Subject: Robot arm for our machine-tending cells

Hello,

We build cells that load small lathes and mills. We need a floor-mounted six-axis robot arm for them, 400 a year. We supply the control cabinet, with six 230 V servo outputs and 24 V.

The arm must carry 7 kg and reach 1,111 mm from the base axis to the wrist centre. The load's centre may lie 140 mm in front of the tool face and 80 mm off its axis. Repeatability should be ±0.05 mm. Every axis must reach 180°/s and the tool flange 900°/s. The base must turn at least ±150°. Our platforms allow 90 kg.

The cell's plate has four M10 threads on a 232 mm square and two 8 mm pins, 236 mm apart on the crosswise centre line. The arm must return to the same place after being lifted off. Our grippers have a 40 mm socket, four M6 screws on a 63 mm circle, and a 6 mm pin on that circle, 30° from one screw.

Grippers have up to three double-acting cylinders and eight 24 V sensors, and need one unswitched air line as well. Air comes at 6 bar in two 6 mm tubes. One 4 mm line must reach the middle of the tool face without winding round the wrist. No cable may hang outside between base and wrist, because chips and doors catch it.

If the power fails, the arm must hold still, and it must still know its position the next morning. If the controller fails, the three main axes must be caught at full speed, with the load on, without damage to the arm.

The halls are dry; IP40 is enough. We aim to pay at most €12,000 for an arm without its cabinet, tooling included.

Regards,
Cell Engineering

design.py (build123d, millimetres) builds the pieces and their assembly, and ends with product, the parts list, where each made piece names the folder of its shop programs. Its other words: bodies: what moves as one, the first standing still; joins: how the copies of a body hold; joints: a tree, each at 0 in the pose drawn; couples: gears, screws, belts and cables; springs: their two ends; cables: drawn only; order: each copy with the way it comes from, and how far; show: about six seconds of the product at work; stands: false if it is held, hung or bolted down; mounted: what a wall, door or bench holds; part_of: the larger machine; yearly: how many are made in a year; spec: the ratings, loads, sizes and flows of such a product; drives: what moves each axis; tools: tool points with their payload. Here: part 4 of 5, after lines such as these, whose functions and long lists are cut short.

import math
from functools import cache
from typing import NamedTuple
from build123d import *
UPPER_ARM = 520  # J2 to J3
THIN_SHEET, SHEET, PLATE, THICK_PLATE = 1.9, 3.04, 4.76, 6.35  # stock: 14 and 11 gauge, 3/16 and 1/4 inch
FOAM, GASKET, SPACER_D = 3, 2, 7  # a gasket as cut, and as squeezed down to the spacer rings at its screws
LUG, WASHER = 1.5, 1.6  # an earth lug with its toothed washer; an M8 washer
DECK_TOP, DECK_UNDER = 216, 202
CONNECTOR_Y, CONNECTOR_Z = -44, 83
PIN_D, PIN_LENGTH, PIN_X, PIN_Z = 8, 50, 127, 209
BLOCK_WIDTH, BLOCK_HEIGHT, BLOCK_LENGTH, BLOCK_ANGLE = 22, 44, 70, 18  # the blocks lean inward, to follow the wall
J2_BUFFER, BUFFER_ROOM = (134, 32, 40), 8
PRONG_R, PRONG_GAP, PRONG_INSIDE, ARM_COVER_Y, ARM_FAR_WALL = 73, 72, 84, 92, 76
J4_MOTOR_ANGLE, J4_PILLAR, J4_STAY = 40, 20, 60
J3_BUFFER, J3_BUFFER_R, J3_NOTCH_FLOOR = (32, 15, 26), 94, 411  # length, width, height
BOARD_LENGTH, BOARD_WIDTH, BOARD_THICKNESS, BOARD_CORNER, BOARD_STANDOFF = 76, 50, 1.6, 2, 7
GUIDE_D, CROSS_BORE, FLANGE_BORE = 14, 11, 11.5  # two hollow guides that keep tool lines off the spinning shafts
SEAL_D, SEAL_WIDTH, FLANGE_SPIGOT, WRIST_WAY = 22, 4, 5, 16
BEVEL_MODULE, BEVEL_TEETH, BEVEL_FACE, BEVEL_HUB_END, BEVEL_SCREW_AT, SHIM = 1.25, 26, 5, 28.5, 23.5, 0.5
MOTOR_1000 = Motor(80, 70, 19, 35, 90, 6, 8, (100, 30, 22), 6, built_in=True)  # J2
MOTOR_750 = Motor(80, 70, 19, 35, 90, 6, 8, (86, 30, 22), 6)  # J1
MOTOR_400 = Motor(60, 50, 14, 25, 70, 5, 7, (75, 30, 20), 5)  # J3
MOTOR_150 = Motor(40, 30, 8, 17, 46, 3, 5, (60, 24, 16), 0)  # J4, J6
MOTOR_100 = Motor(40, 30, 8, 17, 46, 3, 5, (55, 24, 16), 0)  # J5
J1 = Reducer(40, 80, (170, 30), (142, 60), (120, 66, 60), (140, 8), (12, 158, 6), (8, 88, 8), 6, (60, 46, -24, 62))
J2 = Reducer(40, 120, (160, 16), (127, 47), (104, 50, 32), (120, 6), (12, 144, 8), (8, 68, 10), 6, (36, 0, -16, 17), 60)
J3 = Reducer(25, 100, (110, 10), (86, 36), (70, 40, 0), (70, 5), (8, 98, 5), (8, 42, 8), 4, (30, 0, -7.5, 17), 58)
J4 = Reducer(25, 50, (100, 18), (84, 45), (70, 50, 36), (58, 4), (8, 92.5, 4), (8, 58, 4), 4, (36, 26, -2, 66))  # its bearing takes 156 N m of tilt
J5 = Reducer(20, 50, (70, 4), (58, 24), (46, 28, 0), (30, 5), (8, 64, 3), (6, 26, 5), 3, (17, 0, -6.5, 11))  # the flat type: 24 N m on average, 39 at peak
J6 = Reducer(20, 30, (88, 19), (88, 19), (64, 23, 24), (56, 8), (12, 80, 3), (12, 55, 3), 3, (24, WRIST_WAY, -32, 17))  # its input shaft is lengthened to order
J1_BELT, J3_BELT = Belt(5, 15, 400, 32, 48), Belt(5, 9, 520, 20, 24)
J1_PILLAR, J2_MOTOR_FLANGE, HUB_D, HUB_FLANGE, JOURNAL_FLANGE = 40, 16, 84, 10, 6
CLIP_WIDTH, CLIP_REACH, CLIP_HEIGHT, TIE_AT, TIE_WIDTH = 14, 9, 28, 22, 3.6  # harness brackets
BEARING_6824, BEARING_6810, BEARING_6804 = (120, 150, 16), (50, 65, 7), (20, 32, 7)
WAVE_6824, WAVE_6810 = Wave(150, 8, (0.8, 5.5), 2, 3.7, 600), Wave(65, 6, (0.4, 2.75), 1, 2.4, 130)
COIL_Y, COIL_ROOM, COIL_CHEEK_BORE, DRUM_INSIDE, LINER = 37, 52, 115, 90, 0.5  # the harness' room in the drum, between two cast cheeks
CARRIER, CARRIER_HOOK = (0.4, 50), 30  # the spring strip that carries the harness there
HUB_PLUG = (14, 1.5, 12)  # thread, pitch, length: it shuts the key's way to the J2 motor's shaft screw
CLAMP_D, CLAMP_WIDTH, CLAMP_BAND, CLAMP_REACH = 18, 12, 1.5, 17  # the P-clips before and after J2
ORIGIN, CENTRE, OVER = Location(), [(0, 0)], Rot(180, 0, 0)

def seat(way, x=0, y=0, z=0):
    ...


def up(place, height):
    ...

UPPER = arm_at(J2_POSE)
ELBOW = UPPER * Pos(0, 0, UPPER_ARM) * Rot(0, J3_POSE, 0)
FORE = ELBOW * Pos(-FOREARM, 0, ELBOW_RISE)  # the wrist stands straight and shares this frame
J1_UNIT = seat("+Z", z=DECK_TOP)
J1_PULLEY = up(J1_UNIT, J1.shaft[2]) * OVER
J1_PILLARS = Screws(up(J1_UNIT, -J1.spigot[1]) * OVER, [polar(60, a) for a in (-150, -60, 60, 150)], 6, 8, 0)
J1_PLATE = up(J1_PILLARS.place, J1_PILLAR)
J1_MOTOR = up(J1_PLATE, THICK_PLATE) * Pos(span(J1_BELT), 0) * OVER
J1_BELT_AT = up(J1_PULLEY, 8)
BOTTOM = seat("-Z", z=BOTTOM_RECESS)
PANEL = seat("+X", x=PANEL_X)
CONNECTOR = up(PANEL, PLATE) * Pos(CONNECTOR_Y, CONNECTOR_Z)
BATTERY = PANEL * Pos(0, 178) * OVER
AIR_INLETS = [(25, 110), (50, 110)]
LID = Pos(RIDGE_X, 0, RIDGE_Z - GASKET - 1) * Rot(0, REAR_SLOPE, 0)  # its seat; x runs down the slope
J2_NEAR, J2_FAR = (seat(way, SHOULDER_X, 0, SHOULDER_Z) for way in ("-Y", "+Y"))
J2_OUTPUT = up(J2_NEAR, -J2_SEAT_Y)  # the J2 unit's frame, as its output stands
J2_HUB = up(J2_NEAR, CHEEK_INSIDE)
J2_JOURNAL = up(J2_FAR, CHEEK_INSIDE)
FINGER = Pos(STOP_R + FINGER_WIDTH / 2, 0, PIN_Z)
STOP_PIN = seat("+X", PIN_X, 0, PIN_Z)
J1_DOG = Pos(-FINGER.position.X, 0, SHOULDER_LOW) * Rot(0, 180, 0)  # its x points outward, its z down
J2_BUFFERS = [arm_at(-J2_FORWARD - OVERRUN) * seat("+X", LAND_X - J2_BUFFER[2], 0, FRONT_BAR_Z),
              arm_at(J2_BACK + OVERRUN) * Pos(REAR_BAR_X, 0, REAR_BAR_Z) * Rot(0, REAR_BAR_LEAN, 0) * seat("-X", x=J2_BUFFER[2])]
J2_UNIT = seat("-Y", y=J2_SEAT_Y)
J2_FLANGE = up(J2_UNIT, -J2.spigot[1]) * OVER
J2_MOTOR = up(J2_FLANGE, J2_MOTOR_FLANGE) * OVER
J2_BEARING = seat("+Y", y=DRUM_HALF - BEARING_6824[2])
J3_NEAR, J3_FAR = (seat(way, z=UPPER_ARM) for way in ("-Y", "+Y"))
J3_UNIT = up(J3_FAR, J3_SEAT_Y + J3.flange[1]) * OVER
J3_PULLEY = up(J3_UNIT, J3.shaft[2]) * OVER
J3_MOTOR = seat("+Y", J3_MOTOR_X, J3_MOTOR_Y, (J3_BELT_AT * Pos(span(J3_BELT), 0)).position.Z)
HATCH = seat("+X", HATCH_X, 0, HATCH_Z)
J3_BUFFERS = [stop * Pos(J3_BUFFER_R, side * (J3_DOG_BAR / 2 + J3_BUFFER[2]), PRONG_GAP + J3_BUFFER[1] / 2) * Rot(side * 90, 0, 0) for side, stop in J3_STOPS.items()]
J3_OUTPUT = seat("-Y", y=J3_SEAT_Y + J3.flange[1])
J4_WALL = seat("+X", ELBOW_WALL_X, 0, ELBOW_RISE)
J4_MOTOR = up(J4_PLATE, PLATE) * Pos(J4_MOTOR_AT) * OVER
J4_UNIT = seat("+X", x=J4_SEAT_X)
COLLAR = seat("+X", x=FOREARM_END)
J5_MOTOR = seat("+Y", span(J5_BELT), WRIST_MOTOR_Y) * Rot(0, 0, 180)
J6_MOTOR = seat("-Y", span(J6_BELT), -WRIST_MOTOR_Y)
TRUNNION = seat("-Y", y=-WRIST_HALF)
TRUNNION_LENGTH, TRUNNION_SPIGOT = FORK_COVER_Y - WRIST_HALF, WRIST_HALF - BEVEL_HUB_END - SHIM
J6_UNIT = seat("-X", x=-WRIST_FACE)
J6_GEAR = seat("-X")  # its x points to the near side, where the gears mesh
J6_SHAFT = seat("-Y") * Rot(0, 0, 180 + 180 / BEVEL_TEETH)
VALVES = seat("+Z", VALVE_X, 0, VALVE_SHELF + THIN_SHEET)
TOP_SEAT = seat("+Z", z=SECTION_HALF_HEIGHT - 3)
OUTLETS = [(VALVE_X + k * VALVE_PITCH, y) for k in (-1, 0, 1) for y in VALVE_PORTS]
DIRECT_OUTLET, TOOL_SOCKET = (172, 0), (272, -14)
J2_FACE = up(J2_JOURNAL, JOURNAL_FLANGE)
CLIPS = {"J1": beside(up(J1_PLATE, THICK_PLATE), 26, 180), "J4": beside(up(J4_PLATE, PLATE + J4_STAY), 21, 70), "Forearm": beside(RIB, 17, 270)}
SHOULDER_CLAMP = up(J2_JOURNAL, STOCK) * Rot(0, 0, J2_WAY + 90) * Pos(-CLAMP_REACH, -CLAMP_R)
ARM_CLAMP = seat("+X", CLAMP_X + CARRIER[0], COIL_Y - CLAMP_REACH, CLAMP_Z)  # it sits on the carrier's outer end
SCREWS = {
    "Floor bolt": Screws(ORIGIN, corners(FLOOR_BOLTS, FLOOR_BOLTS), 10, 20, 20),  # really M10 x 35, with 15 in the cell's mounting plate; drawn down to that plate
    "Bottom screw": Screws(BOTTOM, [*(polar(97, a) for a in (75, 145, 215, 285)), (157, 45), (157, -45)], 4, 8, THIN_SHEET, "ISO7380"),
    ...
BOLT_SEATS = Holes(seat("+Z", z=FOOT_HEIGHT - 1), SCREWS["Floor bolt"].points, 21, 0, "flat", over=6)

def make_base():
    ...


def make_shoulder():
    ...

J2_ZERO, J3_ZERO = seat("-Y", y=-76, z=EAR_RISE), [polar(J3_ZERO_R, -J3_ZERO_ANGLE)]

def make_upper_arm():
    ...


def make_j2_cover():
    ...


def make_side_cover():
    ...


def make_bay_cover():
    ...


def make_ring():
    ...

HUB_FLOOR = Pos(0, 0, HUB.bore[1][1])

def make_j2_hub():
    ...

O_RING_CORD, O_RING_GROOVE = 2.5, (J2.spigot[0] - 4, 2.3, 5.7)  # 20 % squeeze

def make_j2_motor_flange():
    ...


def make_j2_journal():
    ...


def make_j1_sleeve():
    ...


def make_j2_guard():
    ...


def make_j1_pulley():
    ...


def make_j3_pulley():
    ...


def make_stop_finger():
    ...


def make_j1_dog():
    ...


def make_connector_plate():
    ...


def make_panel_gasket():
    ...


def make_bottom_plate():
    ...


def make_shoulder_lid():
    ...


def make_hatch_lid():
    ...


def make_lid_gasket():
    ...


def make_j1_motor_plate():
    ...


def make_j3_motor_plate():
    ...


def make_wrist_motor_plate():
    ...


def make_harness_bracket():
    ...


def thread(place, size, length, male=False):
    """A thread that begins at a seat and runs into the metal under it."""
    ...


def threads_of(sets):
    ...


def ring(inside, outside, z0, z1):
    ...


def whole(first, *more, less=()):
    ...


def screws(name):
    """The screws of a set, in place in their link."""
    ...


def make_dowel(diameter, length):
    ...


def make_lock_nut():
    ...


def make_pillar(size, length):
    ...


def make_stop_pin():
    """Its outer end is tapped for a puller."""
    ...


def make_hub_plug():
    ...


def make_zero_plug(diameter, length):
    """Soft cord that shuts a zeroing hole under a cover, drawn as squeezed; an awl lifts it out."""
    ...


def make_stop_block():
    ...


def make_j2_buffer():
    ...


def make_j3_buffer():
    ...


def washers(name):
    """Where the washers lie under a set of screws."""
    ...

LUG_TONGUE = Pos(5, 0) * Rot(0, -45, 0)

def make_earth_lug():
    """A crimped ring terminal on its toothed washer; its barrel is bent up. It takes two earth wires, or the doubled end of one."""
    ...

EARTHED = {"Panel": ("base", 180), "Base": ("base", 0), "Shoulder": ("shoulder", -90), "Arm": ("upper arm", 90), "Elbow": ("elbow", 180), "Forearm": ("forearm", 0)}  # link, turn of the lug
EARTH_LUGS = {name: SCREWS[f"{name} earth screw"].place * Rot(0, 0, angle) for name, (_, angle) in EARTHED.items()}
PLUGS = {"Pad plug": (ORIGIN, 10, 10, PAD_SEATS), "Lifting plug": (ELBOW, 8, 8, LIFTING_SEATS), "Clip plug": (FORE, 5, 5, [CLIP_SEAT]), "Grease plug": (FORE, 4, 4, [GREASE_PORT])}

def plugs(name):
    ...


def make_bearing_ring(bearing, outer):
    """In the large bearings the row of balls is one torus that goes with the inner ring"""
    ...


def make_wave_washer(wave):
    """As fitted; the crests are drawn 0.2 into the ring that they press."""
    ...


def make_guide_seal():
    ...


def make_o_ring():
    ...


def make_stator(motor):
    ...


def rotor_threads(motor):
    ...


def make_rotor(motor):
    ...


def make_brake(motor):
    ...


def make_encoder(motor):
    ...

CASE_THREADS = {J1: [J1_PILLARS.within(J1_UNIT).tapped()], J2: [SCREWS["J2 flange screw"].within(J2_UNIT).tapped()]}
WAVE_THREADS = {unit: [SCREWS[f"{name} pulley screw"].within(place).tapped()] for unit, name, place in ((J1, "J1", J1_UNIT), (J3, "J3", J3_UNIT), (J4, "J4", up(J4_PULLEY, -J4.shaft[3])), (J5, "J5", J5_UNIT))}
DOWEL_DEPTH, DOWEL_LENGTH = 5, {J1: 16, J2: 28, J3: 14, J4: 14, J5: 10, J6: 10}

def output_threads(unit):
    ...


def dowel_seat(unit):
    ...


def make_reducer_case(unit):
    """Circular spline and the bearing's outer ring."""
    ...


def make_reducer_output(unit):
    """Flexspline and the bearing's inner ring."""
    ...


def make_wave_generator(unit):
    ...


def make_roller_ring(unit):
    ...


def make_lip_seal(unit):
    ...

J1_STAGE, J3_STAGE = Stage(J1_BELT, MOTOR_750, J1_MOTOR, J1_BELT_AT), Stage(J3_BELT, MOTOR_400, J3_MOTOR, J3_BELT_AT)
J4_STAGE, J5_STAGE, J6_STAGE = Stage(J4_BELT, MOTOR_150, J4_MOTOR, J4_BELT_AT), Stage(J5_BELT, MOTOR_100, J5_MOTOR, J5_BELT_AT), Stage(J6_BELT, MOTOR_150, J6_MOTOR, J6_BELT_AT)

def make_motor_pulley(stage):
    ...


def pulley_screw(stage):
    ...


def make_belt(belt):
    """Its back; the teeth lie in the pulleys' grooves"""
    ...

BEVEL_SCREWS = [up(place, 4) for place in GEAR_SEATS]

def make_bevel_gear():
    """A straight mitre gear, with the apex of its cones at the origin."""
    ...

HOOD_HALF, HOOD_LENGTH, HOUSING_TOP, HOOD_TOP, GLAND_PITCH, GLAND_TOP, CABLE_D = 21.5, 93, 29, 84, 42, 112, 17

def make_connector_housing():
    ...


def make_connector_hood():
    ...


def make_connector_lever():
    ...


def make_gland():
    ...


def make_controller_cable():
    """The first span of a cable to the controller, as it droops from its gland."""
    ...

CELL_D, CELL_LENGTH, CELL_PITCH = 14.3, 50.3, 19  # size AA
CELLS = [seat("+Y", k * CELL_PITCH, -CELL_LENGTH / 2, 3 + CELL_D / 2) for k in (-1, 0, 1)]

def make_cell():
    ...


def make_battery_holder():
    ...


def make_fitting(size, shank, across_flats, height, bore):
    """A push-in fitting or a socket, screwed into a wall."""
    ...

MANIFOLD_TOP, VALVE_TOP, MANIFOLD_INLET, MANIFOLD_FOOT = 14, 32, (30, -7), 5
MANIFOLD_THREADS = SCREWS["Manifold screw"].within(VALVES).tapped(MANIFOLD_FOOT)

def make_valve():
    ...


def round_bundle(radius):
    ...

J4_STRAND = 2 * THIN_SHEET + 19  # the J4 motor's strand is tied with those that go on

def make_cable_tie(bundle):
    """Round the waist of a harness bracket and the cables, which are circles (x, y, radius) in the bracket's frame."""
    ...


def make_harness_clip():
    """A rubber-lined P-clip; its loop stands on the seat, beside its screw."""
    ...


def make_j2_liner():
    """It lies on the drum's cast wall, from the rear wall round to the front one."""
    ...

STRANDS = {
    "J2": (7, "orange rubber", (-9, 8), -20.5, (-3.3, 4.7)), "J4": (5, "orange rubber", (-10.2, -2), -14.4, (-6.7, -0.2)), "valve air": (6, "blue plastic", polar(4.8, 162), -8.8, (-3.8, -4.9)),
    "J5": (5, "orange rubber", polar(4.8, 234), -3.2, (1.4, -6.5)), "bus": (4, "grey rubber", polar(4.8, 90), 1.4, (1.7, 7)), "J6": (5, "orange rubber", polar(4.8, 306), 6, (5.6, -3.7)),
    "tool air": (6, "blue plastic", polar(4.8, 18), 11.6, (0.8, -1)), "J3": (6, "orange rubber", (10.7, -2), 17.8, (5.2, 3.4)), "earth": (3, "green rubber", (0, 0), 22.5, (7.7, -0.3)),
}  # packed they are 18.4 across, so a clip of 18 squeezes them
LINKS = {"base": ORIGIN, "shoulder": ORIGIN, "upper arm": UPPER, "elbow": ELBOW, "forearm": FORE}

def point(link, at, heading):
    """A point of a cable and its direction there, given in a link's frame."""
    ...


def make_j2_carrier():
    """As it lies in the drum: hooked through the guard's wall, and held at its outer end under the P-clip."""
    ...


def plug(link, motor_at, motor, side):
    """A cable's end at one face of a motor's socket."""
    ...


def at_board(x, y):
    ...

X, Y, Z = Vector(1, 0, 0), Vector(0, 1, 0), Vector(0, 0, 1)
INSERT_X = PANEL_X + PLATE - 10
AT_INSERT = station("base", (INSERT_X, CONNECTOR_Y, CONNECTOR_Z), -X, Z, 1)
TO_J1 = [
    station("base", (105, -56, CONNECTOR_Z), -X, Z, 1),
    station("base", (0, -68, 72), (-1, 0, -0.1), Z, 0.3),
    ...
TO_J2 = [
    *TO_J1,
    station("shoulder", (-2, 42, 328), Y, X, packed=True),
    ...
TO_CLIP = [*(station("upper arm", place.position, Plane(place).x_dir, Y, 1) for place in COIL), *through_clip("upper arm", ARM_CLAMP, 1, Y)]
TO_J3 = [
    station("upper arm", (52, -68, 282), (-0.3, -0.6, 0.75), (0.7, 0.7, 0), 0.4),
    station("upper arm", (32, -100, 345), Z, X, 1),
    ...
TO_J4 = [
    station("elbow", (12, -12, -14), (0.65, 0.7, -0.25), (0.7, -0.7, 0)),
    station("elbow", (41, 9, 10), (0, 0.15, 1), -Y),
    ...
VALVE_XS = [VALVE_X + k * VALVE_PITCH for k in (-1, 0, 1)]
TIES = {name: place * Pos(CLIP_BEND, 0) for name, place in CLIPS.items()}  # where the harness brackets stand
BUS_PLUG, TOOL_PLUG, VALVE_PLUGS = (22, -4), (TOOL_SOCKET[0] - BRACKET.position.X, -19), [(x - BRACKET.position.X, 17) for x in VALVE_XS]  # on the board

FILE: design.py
FITTING_END = TOP_SEAT.position.Z - 10


def cable(d, finish, *points):
    return {"d": d, "finish": finish, "through": list(points)}


def strand(name, stations, *end, start=None):
    return cable(*STRANDS[name][:2], *(start or [AT_INSERT[name]]), *(passing[name] for passing in stations), *end)


def from_inlet(y, z):
    return [point("base", (INSERT_X, y, z), -X), point("base", (147, y - 24, z), -Y), point("base", (146, -22, z - y / 4), (-0.1, -1, -0.3))]


def at_lug(name, way=1):
    """An earth wire's end in the barrel of its lug; -1 for one that leaves it."""
    mouth = (EARTH_LUGS[name] * LUG_TONGUE * Pos(10, 0, 2)).position
    return point(EARTHED[name][0], mouth, ((EARTH_LUGS[name] * LUG_TONGUE * Pos(0, 0, 2)).position - mouth) * way)


def harness():
    to_arm = TO_J2 + TO_CLIP
    whole_way = to_arm + TO_J3 + TO_J4
    return [
        cable(7, "orange rubber", point("base", (INSERT_X, CONNECTOR_Y, 52), -X), point("base", (40, -52, 40), -X), point("base", (-5, -5, 36), Y), point("base", (40, 43, 52), (1, 0, 0.25)),
              plug("base", J1_MOTOR, MOTOR_750, (-1, 0, 0))),
        strand("J2", to_arm, point("upper arm", (24, 17, 168), (-0.8, -0.6, 0)), point("upper arm", (0, 0, 132), -Z), plug("upper arm", J2_MOTOR, MOTOR_1000, (0, 1, 0))),
        strand("J3", to_arm, plug("upper arm", J3_MOTOR, MOTOR_400, (0, 1, 0))),
        strand("J4", to_arm + TO_J3 + TO_J4[:1], point("elbow", (35, 0, 12), (0, 0.1, 1)), point("elbow", (TIES["J4"] * Pos(J4_STRAND, 0, TIE_AT)).position, -X),
               point("elbow", (-37, -12, 14), (0, -0.3, -1)), point("elbow", (-20, -24, -1), (1, -0.4, 0)), plug("elbow", J4_MOTOR, MOTOR_150, (0, 1, 0))),
        strand("J5", whole_way, point("forearm", (172, -18, 26), -X), plug("forearm", J5_MOTOR, MOTOR_100, (-1, 0, 0))),
        strand("J6", whole_way, point("forearm", (205, 12, 14), (-0.8, 0.4, 0.45)), plug("forearm", J6_MOTOR, MOTOR_150, (1, 0, 0))),
        strand("bus", whole_way, point("forearm", (222, -15, 13), (0, -1, 0.4)), point("forearm", (239, -30, 19), X), point("forearm", (286, -22, 12), X), at_board(*BUS_PLUG)),
        strand("valve air", whole_way, point("forearm", (216, -8, 23), (0, -0.55, 0.85)), point("forearm", (239, -20, 42), X), point("forearm", (274, -10, 33), (0.9, 0.1, -0.45)), point("forearm", (301, -12, 2), -Z),
               point("forearm", (VALVES * Pos(*MANIFOLD_INLET, MANIFOLD_TOP)).position, -Z), start=from_inlet(*AIR_INLETS[0])),
        strand("tool air", whole_way, point("forearm", (205, 2, 12), (-0.9, 0, 0.4)), point("forearm", (*DIRECT_OUTLET, FITTING_END), Z), start=from_inlet(*AIR_INLETS[1])),
        cable(*STRANDS["earth"][:2], point("base", (INSERT_X, CONNECTOR_Y + 10, 46), -X), point("base", (152, -18, 42), Y), at_lug("Panel")),
        cable(*STRANDS["earth"][:2], point("base", (INSERT_X, CONNECTOR_Y - 10, 119), -X), point("base", (15, -88, 112), -X), point("base", (-16, -88, 136), (0.3, 0, 1)),
              point("base", (19, -85, 172), (0.3, 0, 1)), at_lug("Base")),
        strand("earth", TO_J1, point("shoulder", (0, -36, 330), -Y), point("shoulder", (0, -62, 316), -Z), at_lug("Shoulder")),
        strand("earth", to_arm[len(TO_J1):] + TO_J3[:3], at_lug("Arm"), start=[at_lug("Shoulder", -1), point("shoulder", (10, -58, 322), Z), point("shoulder", (20, -30, 332), Y)]),
        strand("earth", TO_J3[4:], point("elbow", (-40, -28, 4), -X), at_lug("Elbow"), start=[at_lug("Arm", -1), point("upper arm", (14, -106, UPPER_ARM - 10), (-0.8, 0.2, 0.5))]),
        strand("earth", TO_J4[1:], point("forearm", (226, 12, 2), Y), point("forearm", (236, 28, -6), (0.2, 0.2, -1)), at_lug("Forearm"), start=[at_lug("Elbow", -1), point("elbow", (-40, -14, -2), X)]),
        cable(3, "red rubber", point("base", (BATTERY * Pos(-CELL_PITCH, CELL_LENGTH / 2 + 1.5, 10)).position, -Z), point("base", (150, -40, 130), -Z), point("base", (INSERT_X, CONNECTOR_Y, 116), X)),
        cable(4, "grey rubber", point("forearm", (*TOOL_SOCKET, FITTING_END), -Z), at_board(*TOOL_PLUG)),
        *(cable(2.5, "black rubber", point("forearm", (x, -14, VALVES.position.Z + 23), -Y), at_board(*header)) for x, header in zip(VALVE_XS, VALVE_PLUGS)),
        *(cable(4, "blue plastic", point("forearm", (x, y, VALVES.position.Z + VALVE_TOP), Z), point("forearm", (x, y, FITTING_END), Z)) for x, y in OUTLETS),
    ]


BRACKET_OF = {name: f"Harness bracket-{k}" for k, name in enumerate(CLIPS, 1)}
LUG_OF = {name: f"Earth lug-{k}" for k, name in enumerate(EARTHED, 1)}


# ================================================================ the product's lists
WHITE, COVER_WHITE, BLUE, DARK_STEEL = "#f4f4f2 paint", "#f4f4f2 plastic", "#1262c0 paint", "blackened steel"
MOTOR_PARTS, REDUCER_PARTS = ("stator", "rotor", "brake", "encoder"), ("reducer case", "reducer output", "wave generator", "roller ring", "lip seal")
COUNT = {**{name: len(kind.points) for name, kind in SCREWS.items()}, **{name: len(seats) for name, (*_, seats) in PLUGS.items()},
         "Floor washer": 4, "J1 pillar": 4, "J4 pillar": 3, "Connector lever": 2, "Cable gland": 2, "Controller cable": 2,
         "Encoder cell": 3, "Air inlet": 2, "Inlet nut": 2, "Air outlet": 6, "Earth lug": len(EARTHED), "Panel spacer": 6, "Lid spacer": 4, "Solenoid valve": 3, "Board standoff": 4, "Collar dowel": 2, "Bay cover": 2, "Shaft bearing inner": 2, "Shaft bearing outer": 2,
         "Stop block": 2, "J2 buffer": 2, "J3 buffer": 2, "Harness clip": 2, "J1 output washer": J1.output_holes[0], "J3 output washer": J3.output_holes[0], "Driving gear screw": 2, "Driven gear screw": 2, "Gear shim": 2, "Guide seal": 2}


def copies(*names):
    """All copies of each piece, or the one that a name's number picks."""
    return [copy for name in names for copy in ([name] if name[0] == "@" or name[-2] == "-" else [f"{name}-{k + 1}" for k in range(COUNT.get(name, 1))])]


def of(joint, *parts):
    return [f"{joint} {part}" for part in parts]


def made(name, material, finish):
    return {name: {"folder": name.lower().replace(" ", "_"), "material": material, "finish": finish}}


def bought(name, what, finish, grams, **more):
    return {name: {"bought": what, "finish": finish, "grams": grams, **more}}


def motor_pieces(joint, motor, watts, grams):
    frame = f", built-in type with a round frame of {motor.side - 2}, its socket next to the flange within a radius of {motor.side // 2 + 6}, shaft end tapped M6, oil seal on the shaft" * motor.built_in
    what = f"{joint} AC servo motor 200 V {watts} W, {6500 if motor.side == 40 else 6000} rpm at most, flange {motor.side}{frame}, with 24 V spring brake and absolute encoder"
    shares = (("black paint", 0.55, []), ("steel", 0.2, threads_of(rotor_threads(motor))), ("aluminium", 0.2, []), ("black plastic", 0.05, []))
    return {name: {"bought": what, "finish": finish, "grams": round(share * grams), "threads": threads} for name, (finish, share, threads) in zip(of(joint, *MOTOR_PARTS), shares)}


def reducer_pieces(joint, unit, grams):
    what = f"{joint} strain wave reducer, size {unit.size}, {unit.ratio}:1, with crossed-roller bearing" + " and sealed input bearing" * (unit is not J2)
    shares = ((DARK_STEEL, 0.56, CASE_THREADS.get(unit, [])), (DARK_STEEL, 0.27, output_threads(unit)), ("steel", 0.14, WAVE_THREADS.get(unit, [])))
    pieces = {name: {"bought": what, "finish": finish, "grams": round(share * grams), "threads": threads_of(holes)} for name, (finish, share, holes) in zip(of(joint, *REDUCER_PARTS), shares)}
    pieces |= {f"{joint} roller ring": {"bought": what, "material": "bearing steel 100Cr6", "finish": "steel"}, f"{joint} lip seal": {"bought": what, "material": "rubber NBR", "finish": "black rubber"}}
    return pieces | {f"{joint} dowel": {"bought": f"ISO2338 {unit.dowel}x{DOWEL_LENGTH[unit]}"}}


def stage_pieces(joint, stage, grams):
    belt, (size, length, place) = stage.belt, stage.set_screw()
    return (bought(f"{joint} belt", f"toothed belt HTD {belt.length}-{belt.pitch}M-{belt.width}", "black rubber", round(belt.length * belt.width * belt.pitch / 1200))
            | bought(f"{joint} motor pulley", f"flanged pulley HTD {belt.pitch}M, {belt.motor_teeth} teeth, bore {stage.motor.shaft}, for {joint}", "aluminium", grams, threads=[thread(place, size, length)])
            | {f"{joint} set screw": {"bought": f"ISO4026 M{size}x{length}"}})


def bearing_pieces(joint, number, bearing, grams):
    what = "{} sealed ball bearing {} {}x{}x{}".format(joint, number, *bearing)
    return bought(f"{joint} bearing inner", what, "steel", round(0.35 * grams)) | bought(f"{joint} bearing outer", what, "steel", round(0.65 * grams))


def wave_piece(joint, wave, grams):
    what = "wave spring washer for a {} mm bearing bore, {} waves of {} x {} strip".format(wave.bore, wave.waves, *wave.strip)
    return bought(f"{joint} wave washer", f"{what}, {wave.free} high when free, {wave.newtons} N at {wave.fitted}", "steel", grams, flexible=True)


def pillar_piece(name, size, length, grams):
    return bought(name, f"steel hexagon pillar M{size} x {length}, male and female", "zinc steel", grams, threads=[thread(ORIGIN, size, 8, True), thread(Pos(0, 0, length), size, 12)])


def fitting_piece(name, what, size, shank, pitch, grams):
    return bought(name, what, "nickel", grams, threads=[thread(ORIGIN, size, shank, True) | {"pitch": pitch}])


CONNECTOR_SET = ("heavy-duty modular connector 16B, four module places: a double module of 20 poles 500 V 16 A, a module of 17 poles 160 V 10 A, "
                 "a screened module of 20 signal poles, earth on the frame; with hood, levers and the controller's cables")
VALVE_ISLAND = "pneumatic valve island, three 5/2 solenoid valves 24 V 0.4 W, with silencer"
BRIGHT = ("Floor bolt", "J6 case screw", "Tool flange screw")
PIECES = {
    **{k: v for name in ("Base", "Shoulder", "Upper arm", "Elbow housing", "Collar", "Forearm") for k, v in made(name, "aluminium A356", WHITE).items()},
    **{k: v for name in ("J2 cover", "J3 cover", "Side cover", "Arm cover", "Elbow lid", "Near fork cover", "Far fork cover", "Bay cover") for k, v in made(name, "ABS", COVER_WHITE).items()},
    **{k: v for name in ("J2 hub", "J2 journal", "J3 journal", "Tool flange", "J6 pulley shaft", "Trunnion", "Shaft spacer", "J3 dog", "Cross guide", "Flange guide") for k, v in made(name, "steel C45", DARK_STEEL).items()},
    **{k: v for name in ("Stop finger", "J1 dog") for k, v in made(name, "alloy steel 42CrMo4", DARK_STEEL).items()},
    **{k: v for name in ("J2 motor flange", "J1 pulley", "J3 pulley", "J4 pulley", "J5 pulley") for k, v in made(name, "aluminium 6061-T6", "aluminium").items()},
    **{k: v for name in ("Ring", "Wrist housing") for k, v in made(name, "aluminium 6061-T6", BLUE).items()},
    **{k: v for name in ("J1 sleeve", "J2 guard", "J4 sleeve") for k, v in made(name, "acetal (POM)", "white plastic").items()},
    **{k: v for name in ("Connector plate", "Shoulder lid", "Hatch lid") for k, v in made(name, "steel DC01", WHITE).items()},
    **{k: v for name in ("Bottom plate", "J1 motor plate", "J3 motor plate", "J4 motor plate", "Wrist motor plate", "Harness bracket", "Valve bracket") for k, v in made(name, "steel DC01", "zinc steel").items()},
    **{k: v for name in ("Panel gasket", "Lid gasket") for k, v in made(name, "foam", "#e8e8e6 rubber").items()},
    **made("IO board", "FR4", "green plastic"),
    **motor_pieces("J1", MOTOR_750, 750, 2800), **motor_pieces("J2", MOTOR_1000, 1000, 3400), **motor_pieces("J3", MOTOR_400, 400, 1600),
    **motor_pieces("J4", MOTOR_150, 150, 800), **motor_pieces("J5", MOTOR_100, 100, 700), **motor_pieces("J6", MOTOR_150, 150, 800),
    **reducer_pieces("J1", J1, 7700), **reducer_pieces("J2", J2, 5000), **reducer_pieces("J3", J3, 1800),
    **reducer_pieces("J4", J4, 1900), **reducer_pieces("J5", J5, 480), **reducer_pieces("J6", J6, 750),
    **stage_pieces("J1", J1_STAGE, 90), **stage_pieces("J3", J3_STAGE, 25), **stage_pieces("J4", J4_STAGE, 14), **stage_pieces("J5", J5_STAGE, 14), **stage_pieces("J6", J6_STAGE, 10),
    **bearing_pieces("J2", 6824, BEARING_6824, 570), **bearing_pieces("J3", 6810, BEARING_6810, 52), **bearing_pieces("J5", 6810, BEARING_6810, 52),
    "Shaft bearing inner": {"bought": "BEARING 6804"}, "Shaft bearing outer": {"bought": "BEARING 6804"},  # sealed on both sides
    **wave_piece("J2", WAVE_6824, 16), **wave_piece("J3", WAVE_6810, 1.7), **wave_piece("J5", WAVE_6810, 1.7),
    **{k: v for end in ("Driving", "Driven") for k, v in bought(f"{end} bevel gear", f"{end.lower()} mitre gear, hardened and ground, module {BEVEL_MODULE}, {BEVEL_TEETH} teeth, bore {BEARING_6804[0]}",
                                                                "steel", 45, threads=[thread(place, 4, 4) for place in BEVEL_SCREWS]).items()},
    **{name: {"bought": "ISO4026 M4x4"} for name in ("Driving gear screw", "Driven gear screw")},
    **bought("Gear shim", f"shim ring 20 x 23.5 x {SHIM}, picked from a set for the mesh", "steel", 0.5),
    **bought("Guide seal", f"rotary shaft lip seal {GUIDE_D} x {SEAL_D} x {SEAL_WIDTH}", "black rubber", 2, material="rubber FKM"),
    **pillar_piece("J1 pillar", 6, J1_PILLAR, 26), **pillar_piece("J4 pillar", 4, J4_PILLAR, 6), **pillar_piece("J4 stay", 4, J4_STAY, 19),
    **bought("Stop block", f"polyurethane buffer bar {BLOCK_WIDTH} x {BLOCK_HEIGHT}, 70 Shore D, cut {BLOCK_LENGTH} long with one end mitred", "yellow plastic", 81),
    **bought("Stop pin", f"hardened pull dowel {PIN_D} m6 x {PIN_LENGTH}, to ISO 8735", "steel", 19),
    **bought("J2 buffer", "polyurethane buffer bar {1} x {2}, 75 Shore A, cut {0} long".format(*J2_BUFFER), COVER_WHITE, 200),
    **bought("J3 buffer", "polyurethane buffer block {} x {} x {}, 60 Shore D".format(*J3_BUFFER), COVER_WHITE, 15),
    **bought("J2 hub plug", "screw plug M{} x {}, to DIN 908, with a captive seal".format(*HUB_PLUG), "zinc steel", 20, threads=[thread(ORIGIN, HUB_PLUG[0], HUB_PLUG[2], True) | {"pitch": HUB_PLUG[1]}]),
    **bought("J2 carrier", "stainless spring strip {} x {} with rounded edges, cut to length and hooked, with its lacing tape".format(*CARRIER), "stainless steel", 215, flexible=True),
    **bought("J2 liner", f"self-adhesive PTFE tape {LINER} x {COIL_ROOM - 6}", "white plastic", 20, flexible=True),
    **{k: v for joint in ("J1", "J3") for k, v in bought(f"{joint} output washer", "small hardened washer 8.4 x 15 x 1.6, to ISO 7092, 300 HV", "zinc steel", 1.5).items()},
    **bought("Harness clip", f"rubber-lined P-clip {CLAMP_D} x {CLAMP_WIDTH}, for M4", "zinc steel", 7),
    **{k: v for name in ("Panel spacer", "Lid spacer") for k, v in bought(name, f"brass spacer ring 4.3 x {SPACER_D} x {GASKET}", "brass", 0.4).items()},
    **bought("Earth lug", "crimped ring terminal M4 for 2.5 to 4 mm2, with toothed washer", "nickel", 1.2),
    **bought("J3 zero plug", "silicone cord 6.5, cut 10 long, for a 6 mm hole", "black rubber", 0.4),
    **bought("J5 zero plug", "silicone cord 4.5, cut 8 long, for a 4 mm hole", "black rubber", 0.1),
    **bought("Tie plug", "push-in nylon plug for a 3 mm hole", COVER_WHITE, 0.1),
    **{name: {"bought": f"ISO4026 M{size}x{length}", "finish": DARK_STEEL} for name, (_, size, length, _) in PLUGS.items()},
    "J2 O-ring": {"bought": f"ORING {O_RING_GROOVE[0]}x{O_RING_CORD}"},
    "Collar dowel": {"bought": "ISO2338 5x20"}, "Floor washer": {"bought": "ISO7089 M10"}, "Board standoff": {"bought": f"STANDOFF M3x{BOARD_STANDOFF}"},
    **bought("Connector housing", CONNECTOR_SET, "#77797b paint", 260), **bought("Connector hood", CONNECTOR_SET, "#77797b paint", 280), **bought("Connector lever", CONNECTOR_SET, "stainless steel", 35),
    **bought("Cable gland", CONNECTOR_SET, "#4a4b4d plastic", 25), **bought("Controller cable", CONNECTOR_SET, "#a9aaa8 plastic", 60),
    **bought("Battery holder", "holder for three AA cells, with a blocking diode and a 0.25 A fuse for each, and lead", "black plastic", 22), **bought("Encoder cell", "lithium primary cell ER14505, size AA, 3.6 V", "purple plastic", 18),
    **bought("Valve manifold", VALVE_ISLAND, "aluminium", 80, threads=threads_of([MANIFOLD_THREADS])), **bought("Solenoid valve", VALVE_ISLAND, "grey plastic", 40),
    **fitting_piece("Air inlet", "push-in bulkhead union for 6 mm tube, M12 x 1", 12, 13, 1, 20), "Inlet nut": {"bought": "ISO4035 M12x1"},
    **fitting_piece("Air outlet", "push-in bulkhead union for 4 mm tube, M8 x 0.75", 8, 10, 0.75, 7), **fitting_piece("Direct outlet", "low push-in bulkhead union for 6 mm tube, M12 x 1", 12, 10, 1, 12),
    **fitting_piece("Tool socket", "panel socket M12 x 1, 12 poles, 30 V, with lead", 12, 10, 1, 15),
    **{k: v for name in CLIPS for k, v in bought(f"{name} cable tie", f"cable tie {TIE_WIDTH} mm, nylon", "black plastic", 1, flexible=True).items()},
    **{name: {"bought": f"{kind.standard} M{kind.size}x{kind.length}", "finish": "zinc steel" if name in BRIGHT else DARK_STEEL} for name, kind in SCREWS.items()},
}
PIECES["Floor bolt"]["hosted"] = True  # it goes into the cell's mounting plate; really 35 long


def fixed_drive(joint):
    """What stands still of a joint's motor and reducer."""
    return of(joint, "stator", "brake", "encoder", "motor screw", "reducer case", "roller ring", "lip seal", "case screw")


def output(joint):
    return of(joint, "reducer output", "dowel")


def belted_rotor(joint):
    return copies(*of(joint, "rotor", "motor pulley", "set screw"))


def tied(name):
    return [BRACKET_OF[name], *of(name, "bracket screw", "cable tie")]


def earthed(*names):
    return [piece for name in names for piece in (LUG_OF[name], f"{name} earth screw")]


BODIES = {
    "base": copies("Base", "Floor bolt", "Floor washer", "Bottom plate", "Bottom screw", "Connector plate", "Panel gasket", "Panel screw", "Connector housing", "Connector hood", "Connector lever",
                   "Cable gland", "Controller cable", "Connector screw", "Battery holder", "Battery screw", "Encoder cell", "Air inlet", "Inlet nut", *fixed_drive("J1"), *tied("J1"),
                   *of("J1", "pillar", "motor plate", "plate screw", "belt"), "Stop finger", "Stop pin", "Stop block", "Pad plug", "Panel spacer", *earthed("Panel", "Base")),
    "shoulder": copies("Shoulder", "Ring", "Ring screw", "Shoulder lid", "Lid gasket", "Shoulder lid screw", "Side cover", "Side cover screw", *output("J1"), *output("J2"), "Harness clip-1", "Shoulder clip screw",
                       "Lid spacer", *earthed("Shoulder"), *of("J2", "buffer", "guard", "guard screw"), *of("J1", "dog", "dog screw", "output screw", "output washer", "sleeve", "sleeve screw"),
                       *of("J2", "hub", "hub plug", "hub screw", "output screw", "journal", "journal screw", "bearing inner", "cover", "cover screw")),
    "upper arm": copies("Upper arm", "Arm cover", "Arm cover screw", *fixed_drive("J2"), *fixed_drive("J3"), *of("J2", "motor flange", "flange screw", "O-ring", "bearing outer", "wave washer", "liner", "carrier"),
                        "Hatch lid", "Hatch screw", "Harness clip-2", "Harness clip screw", "J3 zero plug", *earthed("Arm"),
                        *of("J3", "buffer", "motor plate", "plate screw", "belt", "journal", "journal screw", "bearing inner", "cover", "cover screw")),
    "elbow": copies("Elbow housing", "Elbow lid", "Elbow lid screw", "Lifting plug", *output("J3"), *output("J4"), *tied("J4"), *earthed("Elbow"), *of("J3", "output screw", "output washer", "bearing outer", "wave washer", "dog", "dog screw"),
                    *of("J4", "output screw", "pillar", "stay", "motor plate", "plate screw", "stator", "brake", "encoder", "motor screw", "belt")),
    "forearm": copies("Forearm", "Collar", "Collar screw", "Collar dowel", "Near fork cover", "Far fork cover", "Bay cover", "Near fork cover screw", "Far fork cover screw", "Near bay cover screw",
                      "Far bay cover screw", "Valve bracket", "Bracket screw", "IO board", "Board standoff", "Board screw", "Valve manifold", "Solenoid valve", "Manifold screw", "Air outlet", "Tool socket",
                      "Direct outlet", "Clip plug", "J5 zero plug", "Tie plug", "Wrist motor plate-1", "Wrist motor plate-2", *of("J4", "reducer case", "roller ring", "lip seal", "case screw", "sleeve", "sleeve screw"), *fixed_drive("J5"),
                      *tied("Forearm"), *earthed("Forearm"), *of("J5", "plate screw", "belt", "bearing outer", "wave washer"), *of("J6", "stator", "brake", "encoder", "motor screw", "plate screw", "belt")),
    "wrist": copies("Wrist housing", "Cross guide", "Flange guide", "Guide screw", "Grease plug", "Trunnion", "Trunnion screw", "Shaft bearing outer", *output("J5"), *of("J5", "output screw", "bearing inner"), *of("J6", "reducer case", "roller ring", "lip seal", "case screw")),
    "flange": copies("Tool flange", "Guide seal-2", "Tool flange screw", *output("J6")),
    **{f"{joint} wave": copies(*of(joint, "wave generator", "pulley", "pulley screw")) for joint in ("J1", "J3", "J4", "J5")},
    "J2 rotor": copies(*of("J2", "rotor", "wave generator", "wave screw")),
    "J6 wave": copies("J6 wave generator", "Driven bevel gear", "Driven gear screw", "Gear shim-2"),
    "J6 shaft": copies("J6 pulley shaft", "Driving bevel gear", "Driving gear screw", "Gear shim-1", "Guide seal-1", "Shaft bearing inner", "Shaft spacer"),
    **{f"{joint} rotor": belted_rotor(joint) for joint in ("J1", "J3", "J4", "J5", "J6")},
}


def hinge(name, on, moves, place, ends=None):
    return {"name": name, "type": "hinge", "on": on, "moves": moves, "at": list(place.position), "axis": list(Plane(place).z_dir), **({"range": ends} if ends else {})}


def spindle(name, on, place):
    return hinge(name, on, name, place)


def geared(follows, drive, ratio, driver):
    return {"follows": follows, "drive": drive, "ratio": ratio, "between": copies(f"{drive} wave generator", f"{drive} reducer {driver}"), "unit": True}


def belted(joint, drive=None, wheel=None):
    return {"follows": f"{joint} rotor", "drive": drive or f"{joint} wave", "between": copies(f"{joint} motor pulley", wheel or f"{joint} pulley"), "belt": f"{joint} belt-1"}


def drive(joint, rated, peak, speed, **more):
    return {"joint": joint, "by": copies(*of(joint, "stator", "rotor")), "rated": rated, "peak": peak, "speed": speed, "brake": True, **more}


def way(place):
    return list(Plane(place).z_dir)


def first(*names):
    return {"put": copies(*names)}


def put(place, *names, travel=300):
    """Parts that go in against the z of a seat."""
    return {"put": copies(*names), "from": way(place), "travel": travel}


def fasten(link, *names):
    return [put(link * SCREWS[name].place, name) for name in names]


def group(name, *steps):
    return {"group": name, "steps": list(steps)}


def tie_on(name, link):
    return cover_on(link, BRACKET_OF[name], f"{name} bracket screw")


def earth_on(name, link, *path):
    """A lug and its screw; a path leads the lug in by a side opening."""
    screw = f"{name} earth screw"
    return [{"put": [LUG_OF[name]], "path": moves(link, *path)}, *fasten(link, screw)] if path else cover_on(link, LUG_OF[name], screw)


def gear_on(end, frame, shim):
    """A mitre gear, pushed on to its shim and locked."""
    return [put(frame * OVER, shim), put(frame * OVER, f"{end} bevel gear"), *(put(frame * place, screw) for place, screw in zip(BEVEL_SCREWS, copies(f"{end} gear screw")))]


def plugged(name):
    link, *_, seats = PLUGS[name]
    return [put(link * place, copy) for place, copy in zip(seats, copies(name))]


def motor_group(joint, stage, link, plate, *more):
    """A motor on its plate, with its belt hung on its pulley. As it goes in, the belt slides over the driven pulley, which has no flanges.
    The plate is then drawn along its slots with a spring balance, to the belt's tension, and screwed down."""
    at = link * stage.motor_at
    return group(f"{joint} drive", first(plate), put(at * OVER, *of(joint, *MOTOR_PARTS)), *fasten(link, f"{joint} motor screw"),
                 put(at, f"{joint} motor pulley"), put(at * stage.set_screw()[2], f"{joint} set screw"), {"put": copies(f"{joint} belt"), "in_place": "wound"}, *more)


def cover_on(link, cover, screw):
    return [put(link * SCREWS[screw].place, cover), *fasten(link, screw)]


def moves(link, *steps):
    return [list((link * Pos(step)).position - link.position) for step in steps]


ORDER = [
    first("Base"), put(J1_UNIT, "Stop finger"), put(STOP_PIN, "Stop pin"), put(J1_UNIT, "Stop block"), *earth_on("Base", ORIGIN),
    put(J1_UNIT, *of("J1", *REDUCER_PARTS)), *fasten(ORIGIN, "J1 case screw"),
    put(J1_PULLEY, "J1 pulley"), *fasten(ORIGIN, "J1 pulley screw"), put(J1_PLATE, "J1 pillar"),
    motor_group("J1", J1_STAGE, ORIGIN, "J1 motor plate", *tie_on("J1", ORIGIN)), put(J1_PLATE, "@J1 drive"), *fasten(ORIGIN, "J1 plate screw"),
    group("shoulder", first("Shoulder"), put(OVER, "Ring"), *fasten(ORIGIN, "Ring screw"), *cover_on(ORIGIN, "J1 dog", "J1 dog screw"),
          *(put(place, copy) for place, copy in zip(J2_BUFFERS, copies("J2 buffer")))),
    put(J1_UNIT, "@shoulder", travel=100), put(J1_UNIT, "J1 dowel", travel=400), *cover_on(ORIGIN, "J1 output washer", "J1 output screw"), put(J1_UNIT, "J1 sleeve", travel=500), *fasten(ORIGIN, "J1 sleeve screw"),
    *earth_on("Shoulder", ORIGIN, (0, 0, 12), (0, 44, 0), (0, 0, 400)),
    put(LID, "Lid gasket"), put(LID, "Lid spacer"), *cover_on(ORIGIN, "Shoulder lid", "Shoulder lid screw"),
    group("J2 flange", first("J2 motor flange"), {"put": copies("J2 O-ring"), "in_place": "opened"}),
    group("J2 unit", first(*of("J2", *REDUCER_PARTS)), put(J2_FAR, "@J2 flange"), *fasten(UPPER, "J2 flange screw")),

    group("upper arm", first("Upper arm"), {"put": copies("J2 liner"), "in_place": "wound"}, *(put(UPPER * place, copy) for place, copy in zip(J3_BUFFERS, copies("J3 buffer"))),
          put(J2_NEAR, "@J2 unit"), *fasten(UPPER, "J2 case screw"),  # the O-ring goes in over the bore's lead-in
          put(J2_FAR, "J2 wave washer"), put(J2_FAR, "J2 bearing inner", "J2 bearing outer")),
    put(J1_UNIT, "@upper arm"), put(J2_FAR, "J2 journal"), *fasten(ORIGIN, "J2 journal screw"),
    group("hub", first("J2 hub"), put(J2_FAR, "J2 dowel")),  # the hub lies on its flange, and the ram stops on a ring as high as the dowel stands out
    put(J2_NEAR, "@hub"), *fasten(ORIGIN, "J2 output screw", "J2 hub screw"),  # its spigot is set in liquid sealant, which keeps the unit's grease off the clamped face
    # The J2 motor goes in, and is changed, with the joint whole: its shaft screw passes through the hub. It shuts the unit's grease room, so its face is set on liquid sealant
    put(J2_FAR, *of("J2", *MOTOR_PARTS)), *fasten(UPPER, "J2 motor screw", "J2 wave screw"), put(J2_NEAR, "J2 hub plug"), *cover_on(ORIGIN, "J2 guard", "J2 guard screw"),
    group("collar", first("Collar"), put(FORE * J4_UNIT, *of("J4", *REDUCER_PARTS)), *fasten(FORE, "J4 case screw"), *cover_on(ELBOW, "J4 pulley", "J4 pulley screw"),
          *cover_on(FORE, "J4 sleeve", "J4 sleeve screw")),
    group("forearm", first("Forearm"), *tie_on("Forearm", FORE), *earth_on("Forearm", FORE, (50, 0, 0), (0, 150, 0)), put(FORE * COLLAR, "Collar dowel"), *cover_on(FORE, "@collar", "Collar screw")),
    motor_group("J4", J4_STAGE, ELBOW, "J4 motor plate", put(ELBOW * J4_WALL, "J4 stay"), *tie_on("J4", ELBOW)),
    group("elbow", first("Elbow housing"), *cover_on(ELBOW, "J3 dog", "J3 dog screw"), *earth_on("Elbow", ELBOW), put(J2_NEAR, "J3 wave washer"), put(J2_NEAR, "J3 bearing inner", "J3 bearing outer"),
          put(FORE * J6_UNIT, "@forearm"), put(ELBOW * J4_WALL, "J4 dowel"), *fasten(ELBOW, "J4 output screw"), put(ELBOW * J4_WALL, "J4 pillar"),
          {"put": ["@J4 drive"], "path": moves(ELBOW, (12, 0, 0), (0, 0, -4.5), (300, 0, 0))}, *fasten(ELBOW, "J4 plate screw")),
    put(UPPER, "@elbow"), put(J2_FAR, *of("J3", *REDUCER_PARTS)), *fasten(UPPER, "J3 case screw"),
    *({"put": copies(name), "path": moves(ELBOW, (0, -36, 0), (300, 0, 0))} for name in of("J3", "dowel", "output washer", "output screw")),  # in from the rear; the key goes through the bearing
    put(J2_NEAR, "J3 journal"), *fasten(UPPER, "J3 journal screw"), *earth_on("Arm", UPPER), put(J2_FAR, "J3 pulley"), *fasten(UPPER, "J3 pulley screw"),
    motor_group("J3", J3_STAGE, UPPER, "J3 motor plate"), put(J2_FAR, "@J3 drive"), *fasten(UPPER, "J3 plate screw"),
    group("J6 unit", first(*of("J6", *REDUCER_PARTS)), *gear_on("Driven", FORE * J6_GEAR, "Gear shim-2")),
    group("wrist", first("Wrist housing"), put(J2_FAR, "J5 dowel")),  # a post through the trunnion's bore backs the wall, and stops the dowel flush
    put(FORE * J6_UNIT, "@wrist"), put(J2_FAR, *of("J5", *REDUCER_PARTS)), *fasten(FORE, "J5 case screw", "J5 output screw"),
    put(J2_NEAR, "Cross guide"), put(FORE * J6_UNIT, "Flange guide"), *fasten(FORE, "Guide screw"),
    group("flange", first("Tool flange"), put(FORE * J6_UNIT * OVER, "J6 dowel"), put(FORE * J6_UNIT, "Guide seal-2")),  # the dowel goes in from the back, as in the hub
    *cover_on(FORE, "@J6 unit", "J6 case screw"), *cover_on(FORE, "@flange", "Tool flange screw"),
    group("shaft", first("J6 pulley shaft"), put(J2_NEAR, "Guide seal-1"), put(J2_FAR, "Shaft bearing inner-2", "Shaft bearing outer-2")),
    group("trunnion", first("Trunnion"), put(J2_FAR, "J5 bearing inner", "J5 bearing outer"), put(J2_NEAR, "@shaft"), put(J2_FAR, "Shaft spacer"), put(J2_FAR, "Shaft bearing inner-1", "Shaft bearing outer-1"),
          *gear_on("Driving", FORE * J6_SHAFT, "Gear shim-1")),
    put(J2_NEAR, "J5 wave washer"), *cover_on(FORE, "@trunnion", "Trunnion screw"),  # the gears' room then gets 15 ml of the reducers' grease through its port
    *cover_on(FORE, "J5 pulley", "J5 pulley screw"),
    motor_group("J5", J5_STAGE, FORE, "Wrist motor plate-1"), put(J2_FAR, "@J5 drive"), *fasten(FORE, "J5 plate screw"),
    motor_group("J6", J6_STAGE, FORE, "Wrist motor plate-2"), put(J2_NEAR, "@J6 drive"), *fasten(FORE, "J6 plate screw"),
    group("valves", first("Valve bracket"), put(J2_NEAR, "Board standoff"), *cover_on(FORE, "IO board", "Board screw"), put(FORE, "Valve manifold", "Solenoid valve"), *fasten(FORE, "Manifold screw")),
    *cover_on(FORE, "@valves", "Bracket screw"), put(FORE, "Air outlet", "Direct outlet", "Tool socket"),
    group("panel", first("Connector plate"), put(PANEL, "Connector housing", "Connector hood", "Connector lever", "Cable gland", "Controller cable"), *fasten(ORIGIN, "Connector screw"), put(PANEL, "Air inlet"), put(BATTERY, "Inlet nut"),
          *cover_on(ORIGIN, "Battery holder", "Battery screw"), put(BATTERY, "Encoder cell"), *earth_on("Panel", ORIGIN)),
    # The harness is drawn in and plugged here, before its ties are closed. Through the hatch it is laced to the carrier, which is hooked in and fed round the guard,
    {"put": copies("J2 carrier"), "in_place": "wound"}, {"put": copies(*(f"{name} cable tie" for name in CLIPS)), "in_place": "tied"}, *(step for name in PLUGS for step in plugged(name)),
    *cover_on(ORIGIN, "Harness clip-1", "Shoulder clip screw"), {"put": ["Harness clip-2"], "path": moves(UPPER, (10, 0, 0), (0, -20, 0), (300, 0, 0))}, *fasten(UPPER, "Harness clip screw"), *cover_on(UPPER, "Hatch lid", "Hatch screw"),
    put(PANEL, "Panel gasket"), put(PANEL, "Panel spacer"), *cover_on(ORIGIN, "@panel", "Panel screw"), *cover_on(ORIGIN, "Bottom plate", "Bottom screw"),
    put(J2_FAR, "J3 zero plug"), put(J2_NEAR, "J5 zero plug"),  # once the zeros are set
    *cover_on(ORIGIN, "J2 cover", "J2 cover screw"), *cover_on(ORIGIN, "Side cover", "Side cover screw"), *cover_on(UPPER, "J3 cover", "J3 cover screw"), *cover_on(UPPER, "Arm cover", "Arm cover screw"),
    *cover_on(ELBOW, "Elbow lid", "Elbow lid screw"), *cover_on(FORE, "Near fork cover", "Near fork cover screw"), put(J2_NEAR, "Tie plug"), *cover_on(FORE, "Far fork cover", "Far fork cover screw"),
    *cover_on(FORE, "Bay cover-1", "Near bay cover screw"), *cover_on(FORE, "Bay cover-2", "Far bay cover screw"),
    *({"put": copies(name)[k::2], "path": [[0, 0, 50], [0, side, 0]]} for name in ("Floor washer", "Floor bolt") for k, side in ((0, -200), (1, 200))),
]
# Bearings: the outer rings slide in H7 bores, those of J2, J3 and J5 against their wave washers. The inner rings of the wrist are pressed on ground seats, on the bench;
# those of J2 and J3 slide on their journals, and the washers hold them against the shoulders.
# Dowels are m6 pins in H7 holes, and the standoffs clinch themselves; both are drawn at their nominal size
PRESSED = [*((f"{joint} dowel", f"{joint} reducer output") for joint in ("J1", "J3", "J4")), ("J2 dowel", "J2 hub"), ("J5 dowel", "Wrist housing"), ("J6 dowel", "Tool flange"),
           ("Collar dowel", "Collar"), ("Board standoff", "Valve bracket"), ("Stop pin", "Base"), ("J5 bearing inner", "Trunnion"), ("Shaft bearing inner", "J6 pulley shaft"),
           ("Guide seal-1", "J6 pulley shaft"), ("Guide seal-2", "Tool flange"),
           ("J3 zero plug", "Upper arm"), ("J5 zero plug", "Forearm"), ("Tie plug", "Near fork cover")]
GLUED = [("Stop block", "Base"), ("J2 buffer", "Shoulder"), ("J3 buffer", "Upper arm"), ("J2 liner", "Upper arm")]

# ================================================================ assembly
if __name__ == "__main__":
    bay_cover, wrist_plate, bracket, bevel_gear = make_bay_cover(), make_wrist_motor_plate(), make_harness_bracket(), make_bevel_gear()
    washer, standoff, collar_dowel, cell, valve = whole(ring(10.5, 20, 0, 2)), whole(ring(3, 4.2, 0, BOARD_STANDOFF)), make_dowel(5, 20), make_cell(), make_valve()
    j1_pillar, j4_pillar, lever, gland, lead = make_pillar(6, J1_PILLAR), make_pillar(4, J4_PILLAR), make_connector_lever(), make_gland(), make_controller_cable()
    inlet, outlet, shaft_inner, shaft_outer = make_fitting(12, 13, 17, 14, 6), make_fitting(8, 10, 10, 6, 4), make_bearing_ring(BEARING_6804, False), make_bearing_ring(BEARING_6804, True)
    lock_nut, earth_lug, spacer = make_lock_nut(), make_earth_lug(), whole(ring(4.3, SPACER_D, 0, GASKET))
    stop_block, j2_buffer, output_washer, shim, seal = make_stop_block(), make_j2_buffer(), whole(ring(8.4, 15, 0, WASHER)), whole(ring(20, 23.5, 0, SHIM)), make_guide_seal()
    j3_buffer, harness_clip = make_j3_buffer(), make_harness_clip()
    glands = [CONNECTOR * Pos(0, k * GLAND_PITCH / 2, HOOD_TOP) for k in (-1, 1)]
    shaft_bearings = [FORE * up(TRUNNION, z) for z in (-TRUNNION_SPIGOT, TRUNNION_LENGTH - BEARING_6804[2])]
    assembly = Compound(children=[
        ORIGIN * make_base(),  # Base-1
        *[ORIGIN * screw for screw in screws("Floor bolt")],  # Floor bolt
        *[BOLT_SEATS.place * Pos(p) * washer for p in BOLT_SEATS.points],  # Floor washer
        BOTTOM * make_bottom_plate(),  # Bottom plate-1
        up(PANEL, -GASKET) * make_panel_gasket(),  # Panel gasket-1
        PANEL * make_connector_plate(),  # Connector plate-1
        *[ORIGIN * screw for screw in screws("Bottom screw")],  # Bottom screw
        *[ORIGIN * screw for screw in screws("Panel screw")],  # Panel screw
        CONNECTOR * make_connector_housing(),  # Connector housing-1
        CONNECTOR * make_connector_hood(),  # Connector hood-1
        *[CONNECTOR * Rot(0, 0, angle) * lever for angle in (0, 180)],  # Connector lever
        *[place * gland for place in glands],  # Cable gland
        *[place * lead for place in glands],  # Controller cable
        *[ORIGIN * screw for screw in screws("Connector screw")],  # Connector screw
        BATTERY * make_battery_holder(),  # Battery holder-1
        *[ORIGIN * screw for screw in screws("Battery screw")],  # Battery screw
        *[BATTERY * place * cell for place in CELLS],  # Encoder cell
        *[up(PANEL, PLATE) * Pos(p) * inlet for p in AIR_INLETS],  # Air inlet
        *[PANEL * Pos(p) * OVER * lock_nut for p in AIR_INLETS],  # Inlet nut
        J1_UNIT * make_reducer_case(J1),  # J1 reducer case-1
        J1_UNIT * make_reducer_output(J1),  # J1 reducer output-1
        J1_UNIT * make_wave_generator(J1),  # J1 wave generator-1
        J1_UNIT * make_roller_ring(J1),  # J1 roller ring-1
        J1_UNIT * make_lip_seal(J1),  # J1 lip seal-1
        J1_UNIT * dowel_seat(J1) * make_dowel(J1.dowel, DOWEL_LENGTH[J1]),  # J1 dowel-1
        *[ORIGIN * screw for screw in screws("J1 case screw")],  # J1 case screw
        *[ORIGIN * screw for screw in screws("J1 output screw")],  # J1 output screw
        *[place * output_washer for place in washers("J1 output screw")],  # J1 output washer
        J1_PULLEY * make_j1_pulley(),  # J1 pulley-1
        *[ORIGIN * screw for screw in screws("J1 pulley screw")],  # J1 pulley screw
        *[J1_PILLARS.place * Pos(p) * j1_pillar for p in J1_PILLARS.points],  # J1 pillar
        J1_PLATE * make_j1_motor_plate(),  # J1 motor plate-1
        J1_MOTOR * make_stator(MOTOR_750),  # J1 stator-1
        J1_MOTOR * make_rotor(MOTOR_750),  # J1 rotor-1
        J1_MOTOR * make_brake(MOTOR_750),  # J1 brake-1
        J1_MOTOR * make_encoder(MOTOR_750),  # J1 encoder-1
        *[ORIGIN * screw for screw in screws("J1 motor screw")],  # J1 motor screw
        J1_MOTOR * make_motor_pulley(J1_STAGE),  # J1 motor pulley-1
        ORIGIN * pulley_screw(J1_STAGE),  # J1 set screw-1
        J1_BELT_AT * make_belt(J1_BELT),  # J1 belt-1
        *[ORIGIN * screw for screw in screws("J1 plate screw")],  # J1 plate screw
        TIES["J1"] * bracket,  # Harness bracket-1
        *[ORIGIN * screw for screw in screws("J1 bracket screw")],  # J1 bracket screw
        TIES["J1"] * make_cable_tie(round_bundle(15)),  # J1 cable tie-1
        FINGER * make_stop_finger(),  # Stop finger-1
        STOP_PIN * make_stop_pin(),  # Stop pin-1
        *[up(FINGER, DECK_TOP - PIN_Z + BLOCK_HEIGHT / 2) * side * stop_block for side in (ORIGIN, OVER)],  # Stop block
        *[LINKS[link] * EARTH_LUGS[name] * earth_lug for name, (link, _) in EARTHED.items()],  # Earth lug
        *[ORIGIN * screw for screw in screws("Panel earth screw")],  # Panel earth screw
        *[ORIGIN * screw for screw in screws("Base earth screw")],  # Base earth screw
        *[ORIGIN * screw for screw in screws("Shoulder earth screw")],  # Shoulder earth screw
        *[UPPER * screw for screw in screws("Arm earth screw")],  # Arm earth screw
        *[ELBOW * screw for screw in screws("Elbow earth screw")],  # Elbow earth screw
        *[FORE * screw for screw in screws("Forearm earth screw")],  # Forearm earth screw
        *[up(PANEL, -GASKET) * Pos(p) * spacer for p in SCREWS["Panel screw"].points],  # Panel spacer
        *[LID * Pos(p) * spacer for p in SCREWS["Shoulder lid screw"].points],  # Lid spacer
        *[ORIGIN * screw for screw in plugs("Pad plug")],  # Pad plug
        *[ORIGIN * screw for screw in plugs("Lifting plug")],  # Lifting plug
        *[ORIGIN * screw for screw in plugs("Clip plug")],  # Clip plug
        *[ORIGIN * screw for screw in plugs("Grease plug")],  # Grease plug
        ORIGIN * make_shoulder(),  # Shoulder-1
        ORIGIN * make_ring(),  # Ring-1
        *[ORIGIN * screw for screw in screws("Ring screw")],  # Ring screw
        SCREWS["J1 sleeve screw"].place * make_j1_sleeve(),  # J1 sleeve-1
        *[ORIGIN * screw for screw in screws("J1 sleeve screw")],  # J1 sleeve screw
        LID * make_lid_gasket(),  # Lid gasket-1
        up(LID, GASKET) * make_shoulder_lid(),  # Shoulder lid-1
        *[ORIGIN * screw for screw in screws("Shoulder lid screw")],  # Shoulder lid screw
        J2_HUB * make_j2_hub(),  # J2 hub-1
        *[ORIGIN * screw for screw in screws("J2 hub screw")],  # J2 hub screw
        *[ORIGIN * screw for screw in screws("J2 output screw")],  # J2 output screw
        J2_HUB * HUB_FLOOR * make_hub_plug(),  # J2 hub plug-1
        J2_JOURNAL * make_j2_journal(),  # J2 journal-1
        *[ORIGIN * screw for screw in screws("J2 journal screw")],  # J2 journal screw
        J2_FACE * make_j2_guard(),  # J2 guard-1
        *[ORIGIN * screw for screw in screws("J2 guard screw")],  # J2 guard screw
        J1_DOG * make_j1_dog(),  # J1 dog-1
        *[ORIGIN * screw for screw in screws("J1 dog screw")],  # J1 dog screw
        *[place * j2_buffer for place in J2_BUFFERS],  # J2 buffer
        *[place * harness_clip for place in (SHOULDER_CLAMP, UPPER * ARM_CLAMP)],  # Harness clip
        *[ORIGIN * screw for screw in screws("Shoulder clip screw")],  # Shoulder clip screw
        ORIGIN * make_j2_cover(),  # J2 cover-1
        *[ORIGIN * screw for screw in screws("J2 cover screw")],  # J2 cover screw
        ORIGIN * make_side_cover(),  # Side cover-1
        *[ORIGIN * screw for screw in screws("Side cover screw")],  # Side cover screw
        UPPER * make_upper_arm(),  # Upper arm-1
        UPPER * up(J3_FAR, ARM_COVER_Y - 0.5) * Pos(J3_ZERO[0]) * make_zero_plug(6, 10),  # J3 zero plug-1
        *[UPPER * place * j3_buffer for place in J3_BUFFERS],  # J3 buffer
        UPPER * seat("+Y", y=COIL_Y) * make_j2_liner(),  # J2 liner-1
        UPPER * make_j2_carrier(),  # J2 carrier-1
        UPPER * HATCH * make_hatch_lid(),  # Hatch lid-1
        *[UPPER * screw for screw in screws("Hatch screw")],  # Hatch screw
        *[UPPER * screw for screw in screws("Harness clip screw")],  # Harness clip screw
        UPPER * J2_UNIT * make_reducer_case(J2),  # J2 reducer case-1
        J2_OUTPUT * make_reducer_output(J2),  # J2 reducer output-1
        UPPER * J2_UNIT * make_wave_generator(J2),  # J2 wave generator-1
        UPPER * J2_UNIT * make_roller_ring(J2),  # J2 roller ring-1
        UPPER * J2_UNIT * make_lip_seal(J2),  # J2 lip seal-1
        J2_OUTPUT * dowel_seat(J2) * make_dowel(J2.dowel, DOWEL_LENGTH[J2]),  # J2 dowel-1
        *[UPPER * screw for screw in screws("J2 case screw")],  # J2 case screw
        UPPER * J2_FLANGE * make_j2_motor_flange(),  # J2 motor flange-1
        *[UPPER * screw for screw in screws("J2 flange screw")],  # J2 flange screw
        UPPER * up(J2_FLANGE, sum(O_RING_GROOVE[1:]) / 2) * make_o_ring(),  # J2 O-ring-1
        UPPER * J2_MOTOR * make_stator(MOTOR_1000),  # J2 stator-1
        UPPER * J2_MOTOR * make_rotor(MOTOR_1000),  # J2 rotor-1
        UPPER * J2_MOTOR * make_brake(MOTOR_1000),  # J2 brake-1
        UPPER * J2_MOTOR * make_encoder(MOTOR_1000),  # J2 encoder-1
        *[UPPER * screw for screw in screws("J2 motor screw")],  # J2 motor screw
        *[UPPER * screw for screw in screws("J2 wave screw")],  # J2 wave screw
        UPPER * J2_BEARING * make_bearing_ring(BEARING_6824, False),  # J2 bearing inner-1
        UPPER * J2_BEARING * make_bearing_ring(BEARING_6824, True),  # J2 bearing outer-1
        UPPER * J2_BEARING * make_wave_washer(WAVE_6824),  # J2 wave washer-1
        UPPER * J3_UNIT * make_reducer_case(J3),  # J3 reducer case-1
        ELBOW * J3_OUTPUT * make_reducer_output(J3),  # J3 reducer output-1
        UPPER * J3_UNIT * make_wave_generator(J3),  # J3 wave generator-1
        UPPER * J3_UNIT * make_roller_ring(J3),  # J3 roller ring-1
        UPPER * J3_UNIT * make_lip_seal(J3),  # J3 lip seal-1
        ELBOW * J3_OUTPUT * dowel_seat(J3) * make_dowel(J3.dowel, DOWEL_LENGTH[J3]),  # J3 dowel-1
        *[UPPER * screw for screw in screws("J3 case screw")],  # J3 case screw
        UPPER * J3_PULLEY * make_j3_pulley(),  # J3 pulley-1
        *[UPPER * screw for screw in screws("J3 pulley screw")],  # J3 pulley screw
        UPPER * J3_MOTOR * make_j3_motor_plate(),  # J3 motor plate-1
        UPPER * J3_MOTOR * make_stator(MOTOR_400),  # J3 stator-1
        UPPER * J3_MOTOR * make_rotor(MOTOR_400),  # J3 rotor-1
        UPPER * J3_MOTOR * make_brake(MOTOR_400),  # J3 brake-1
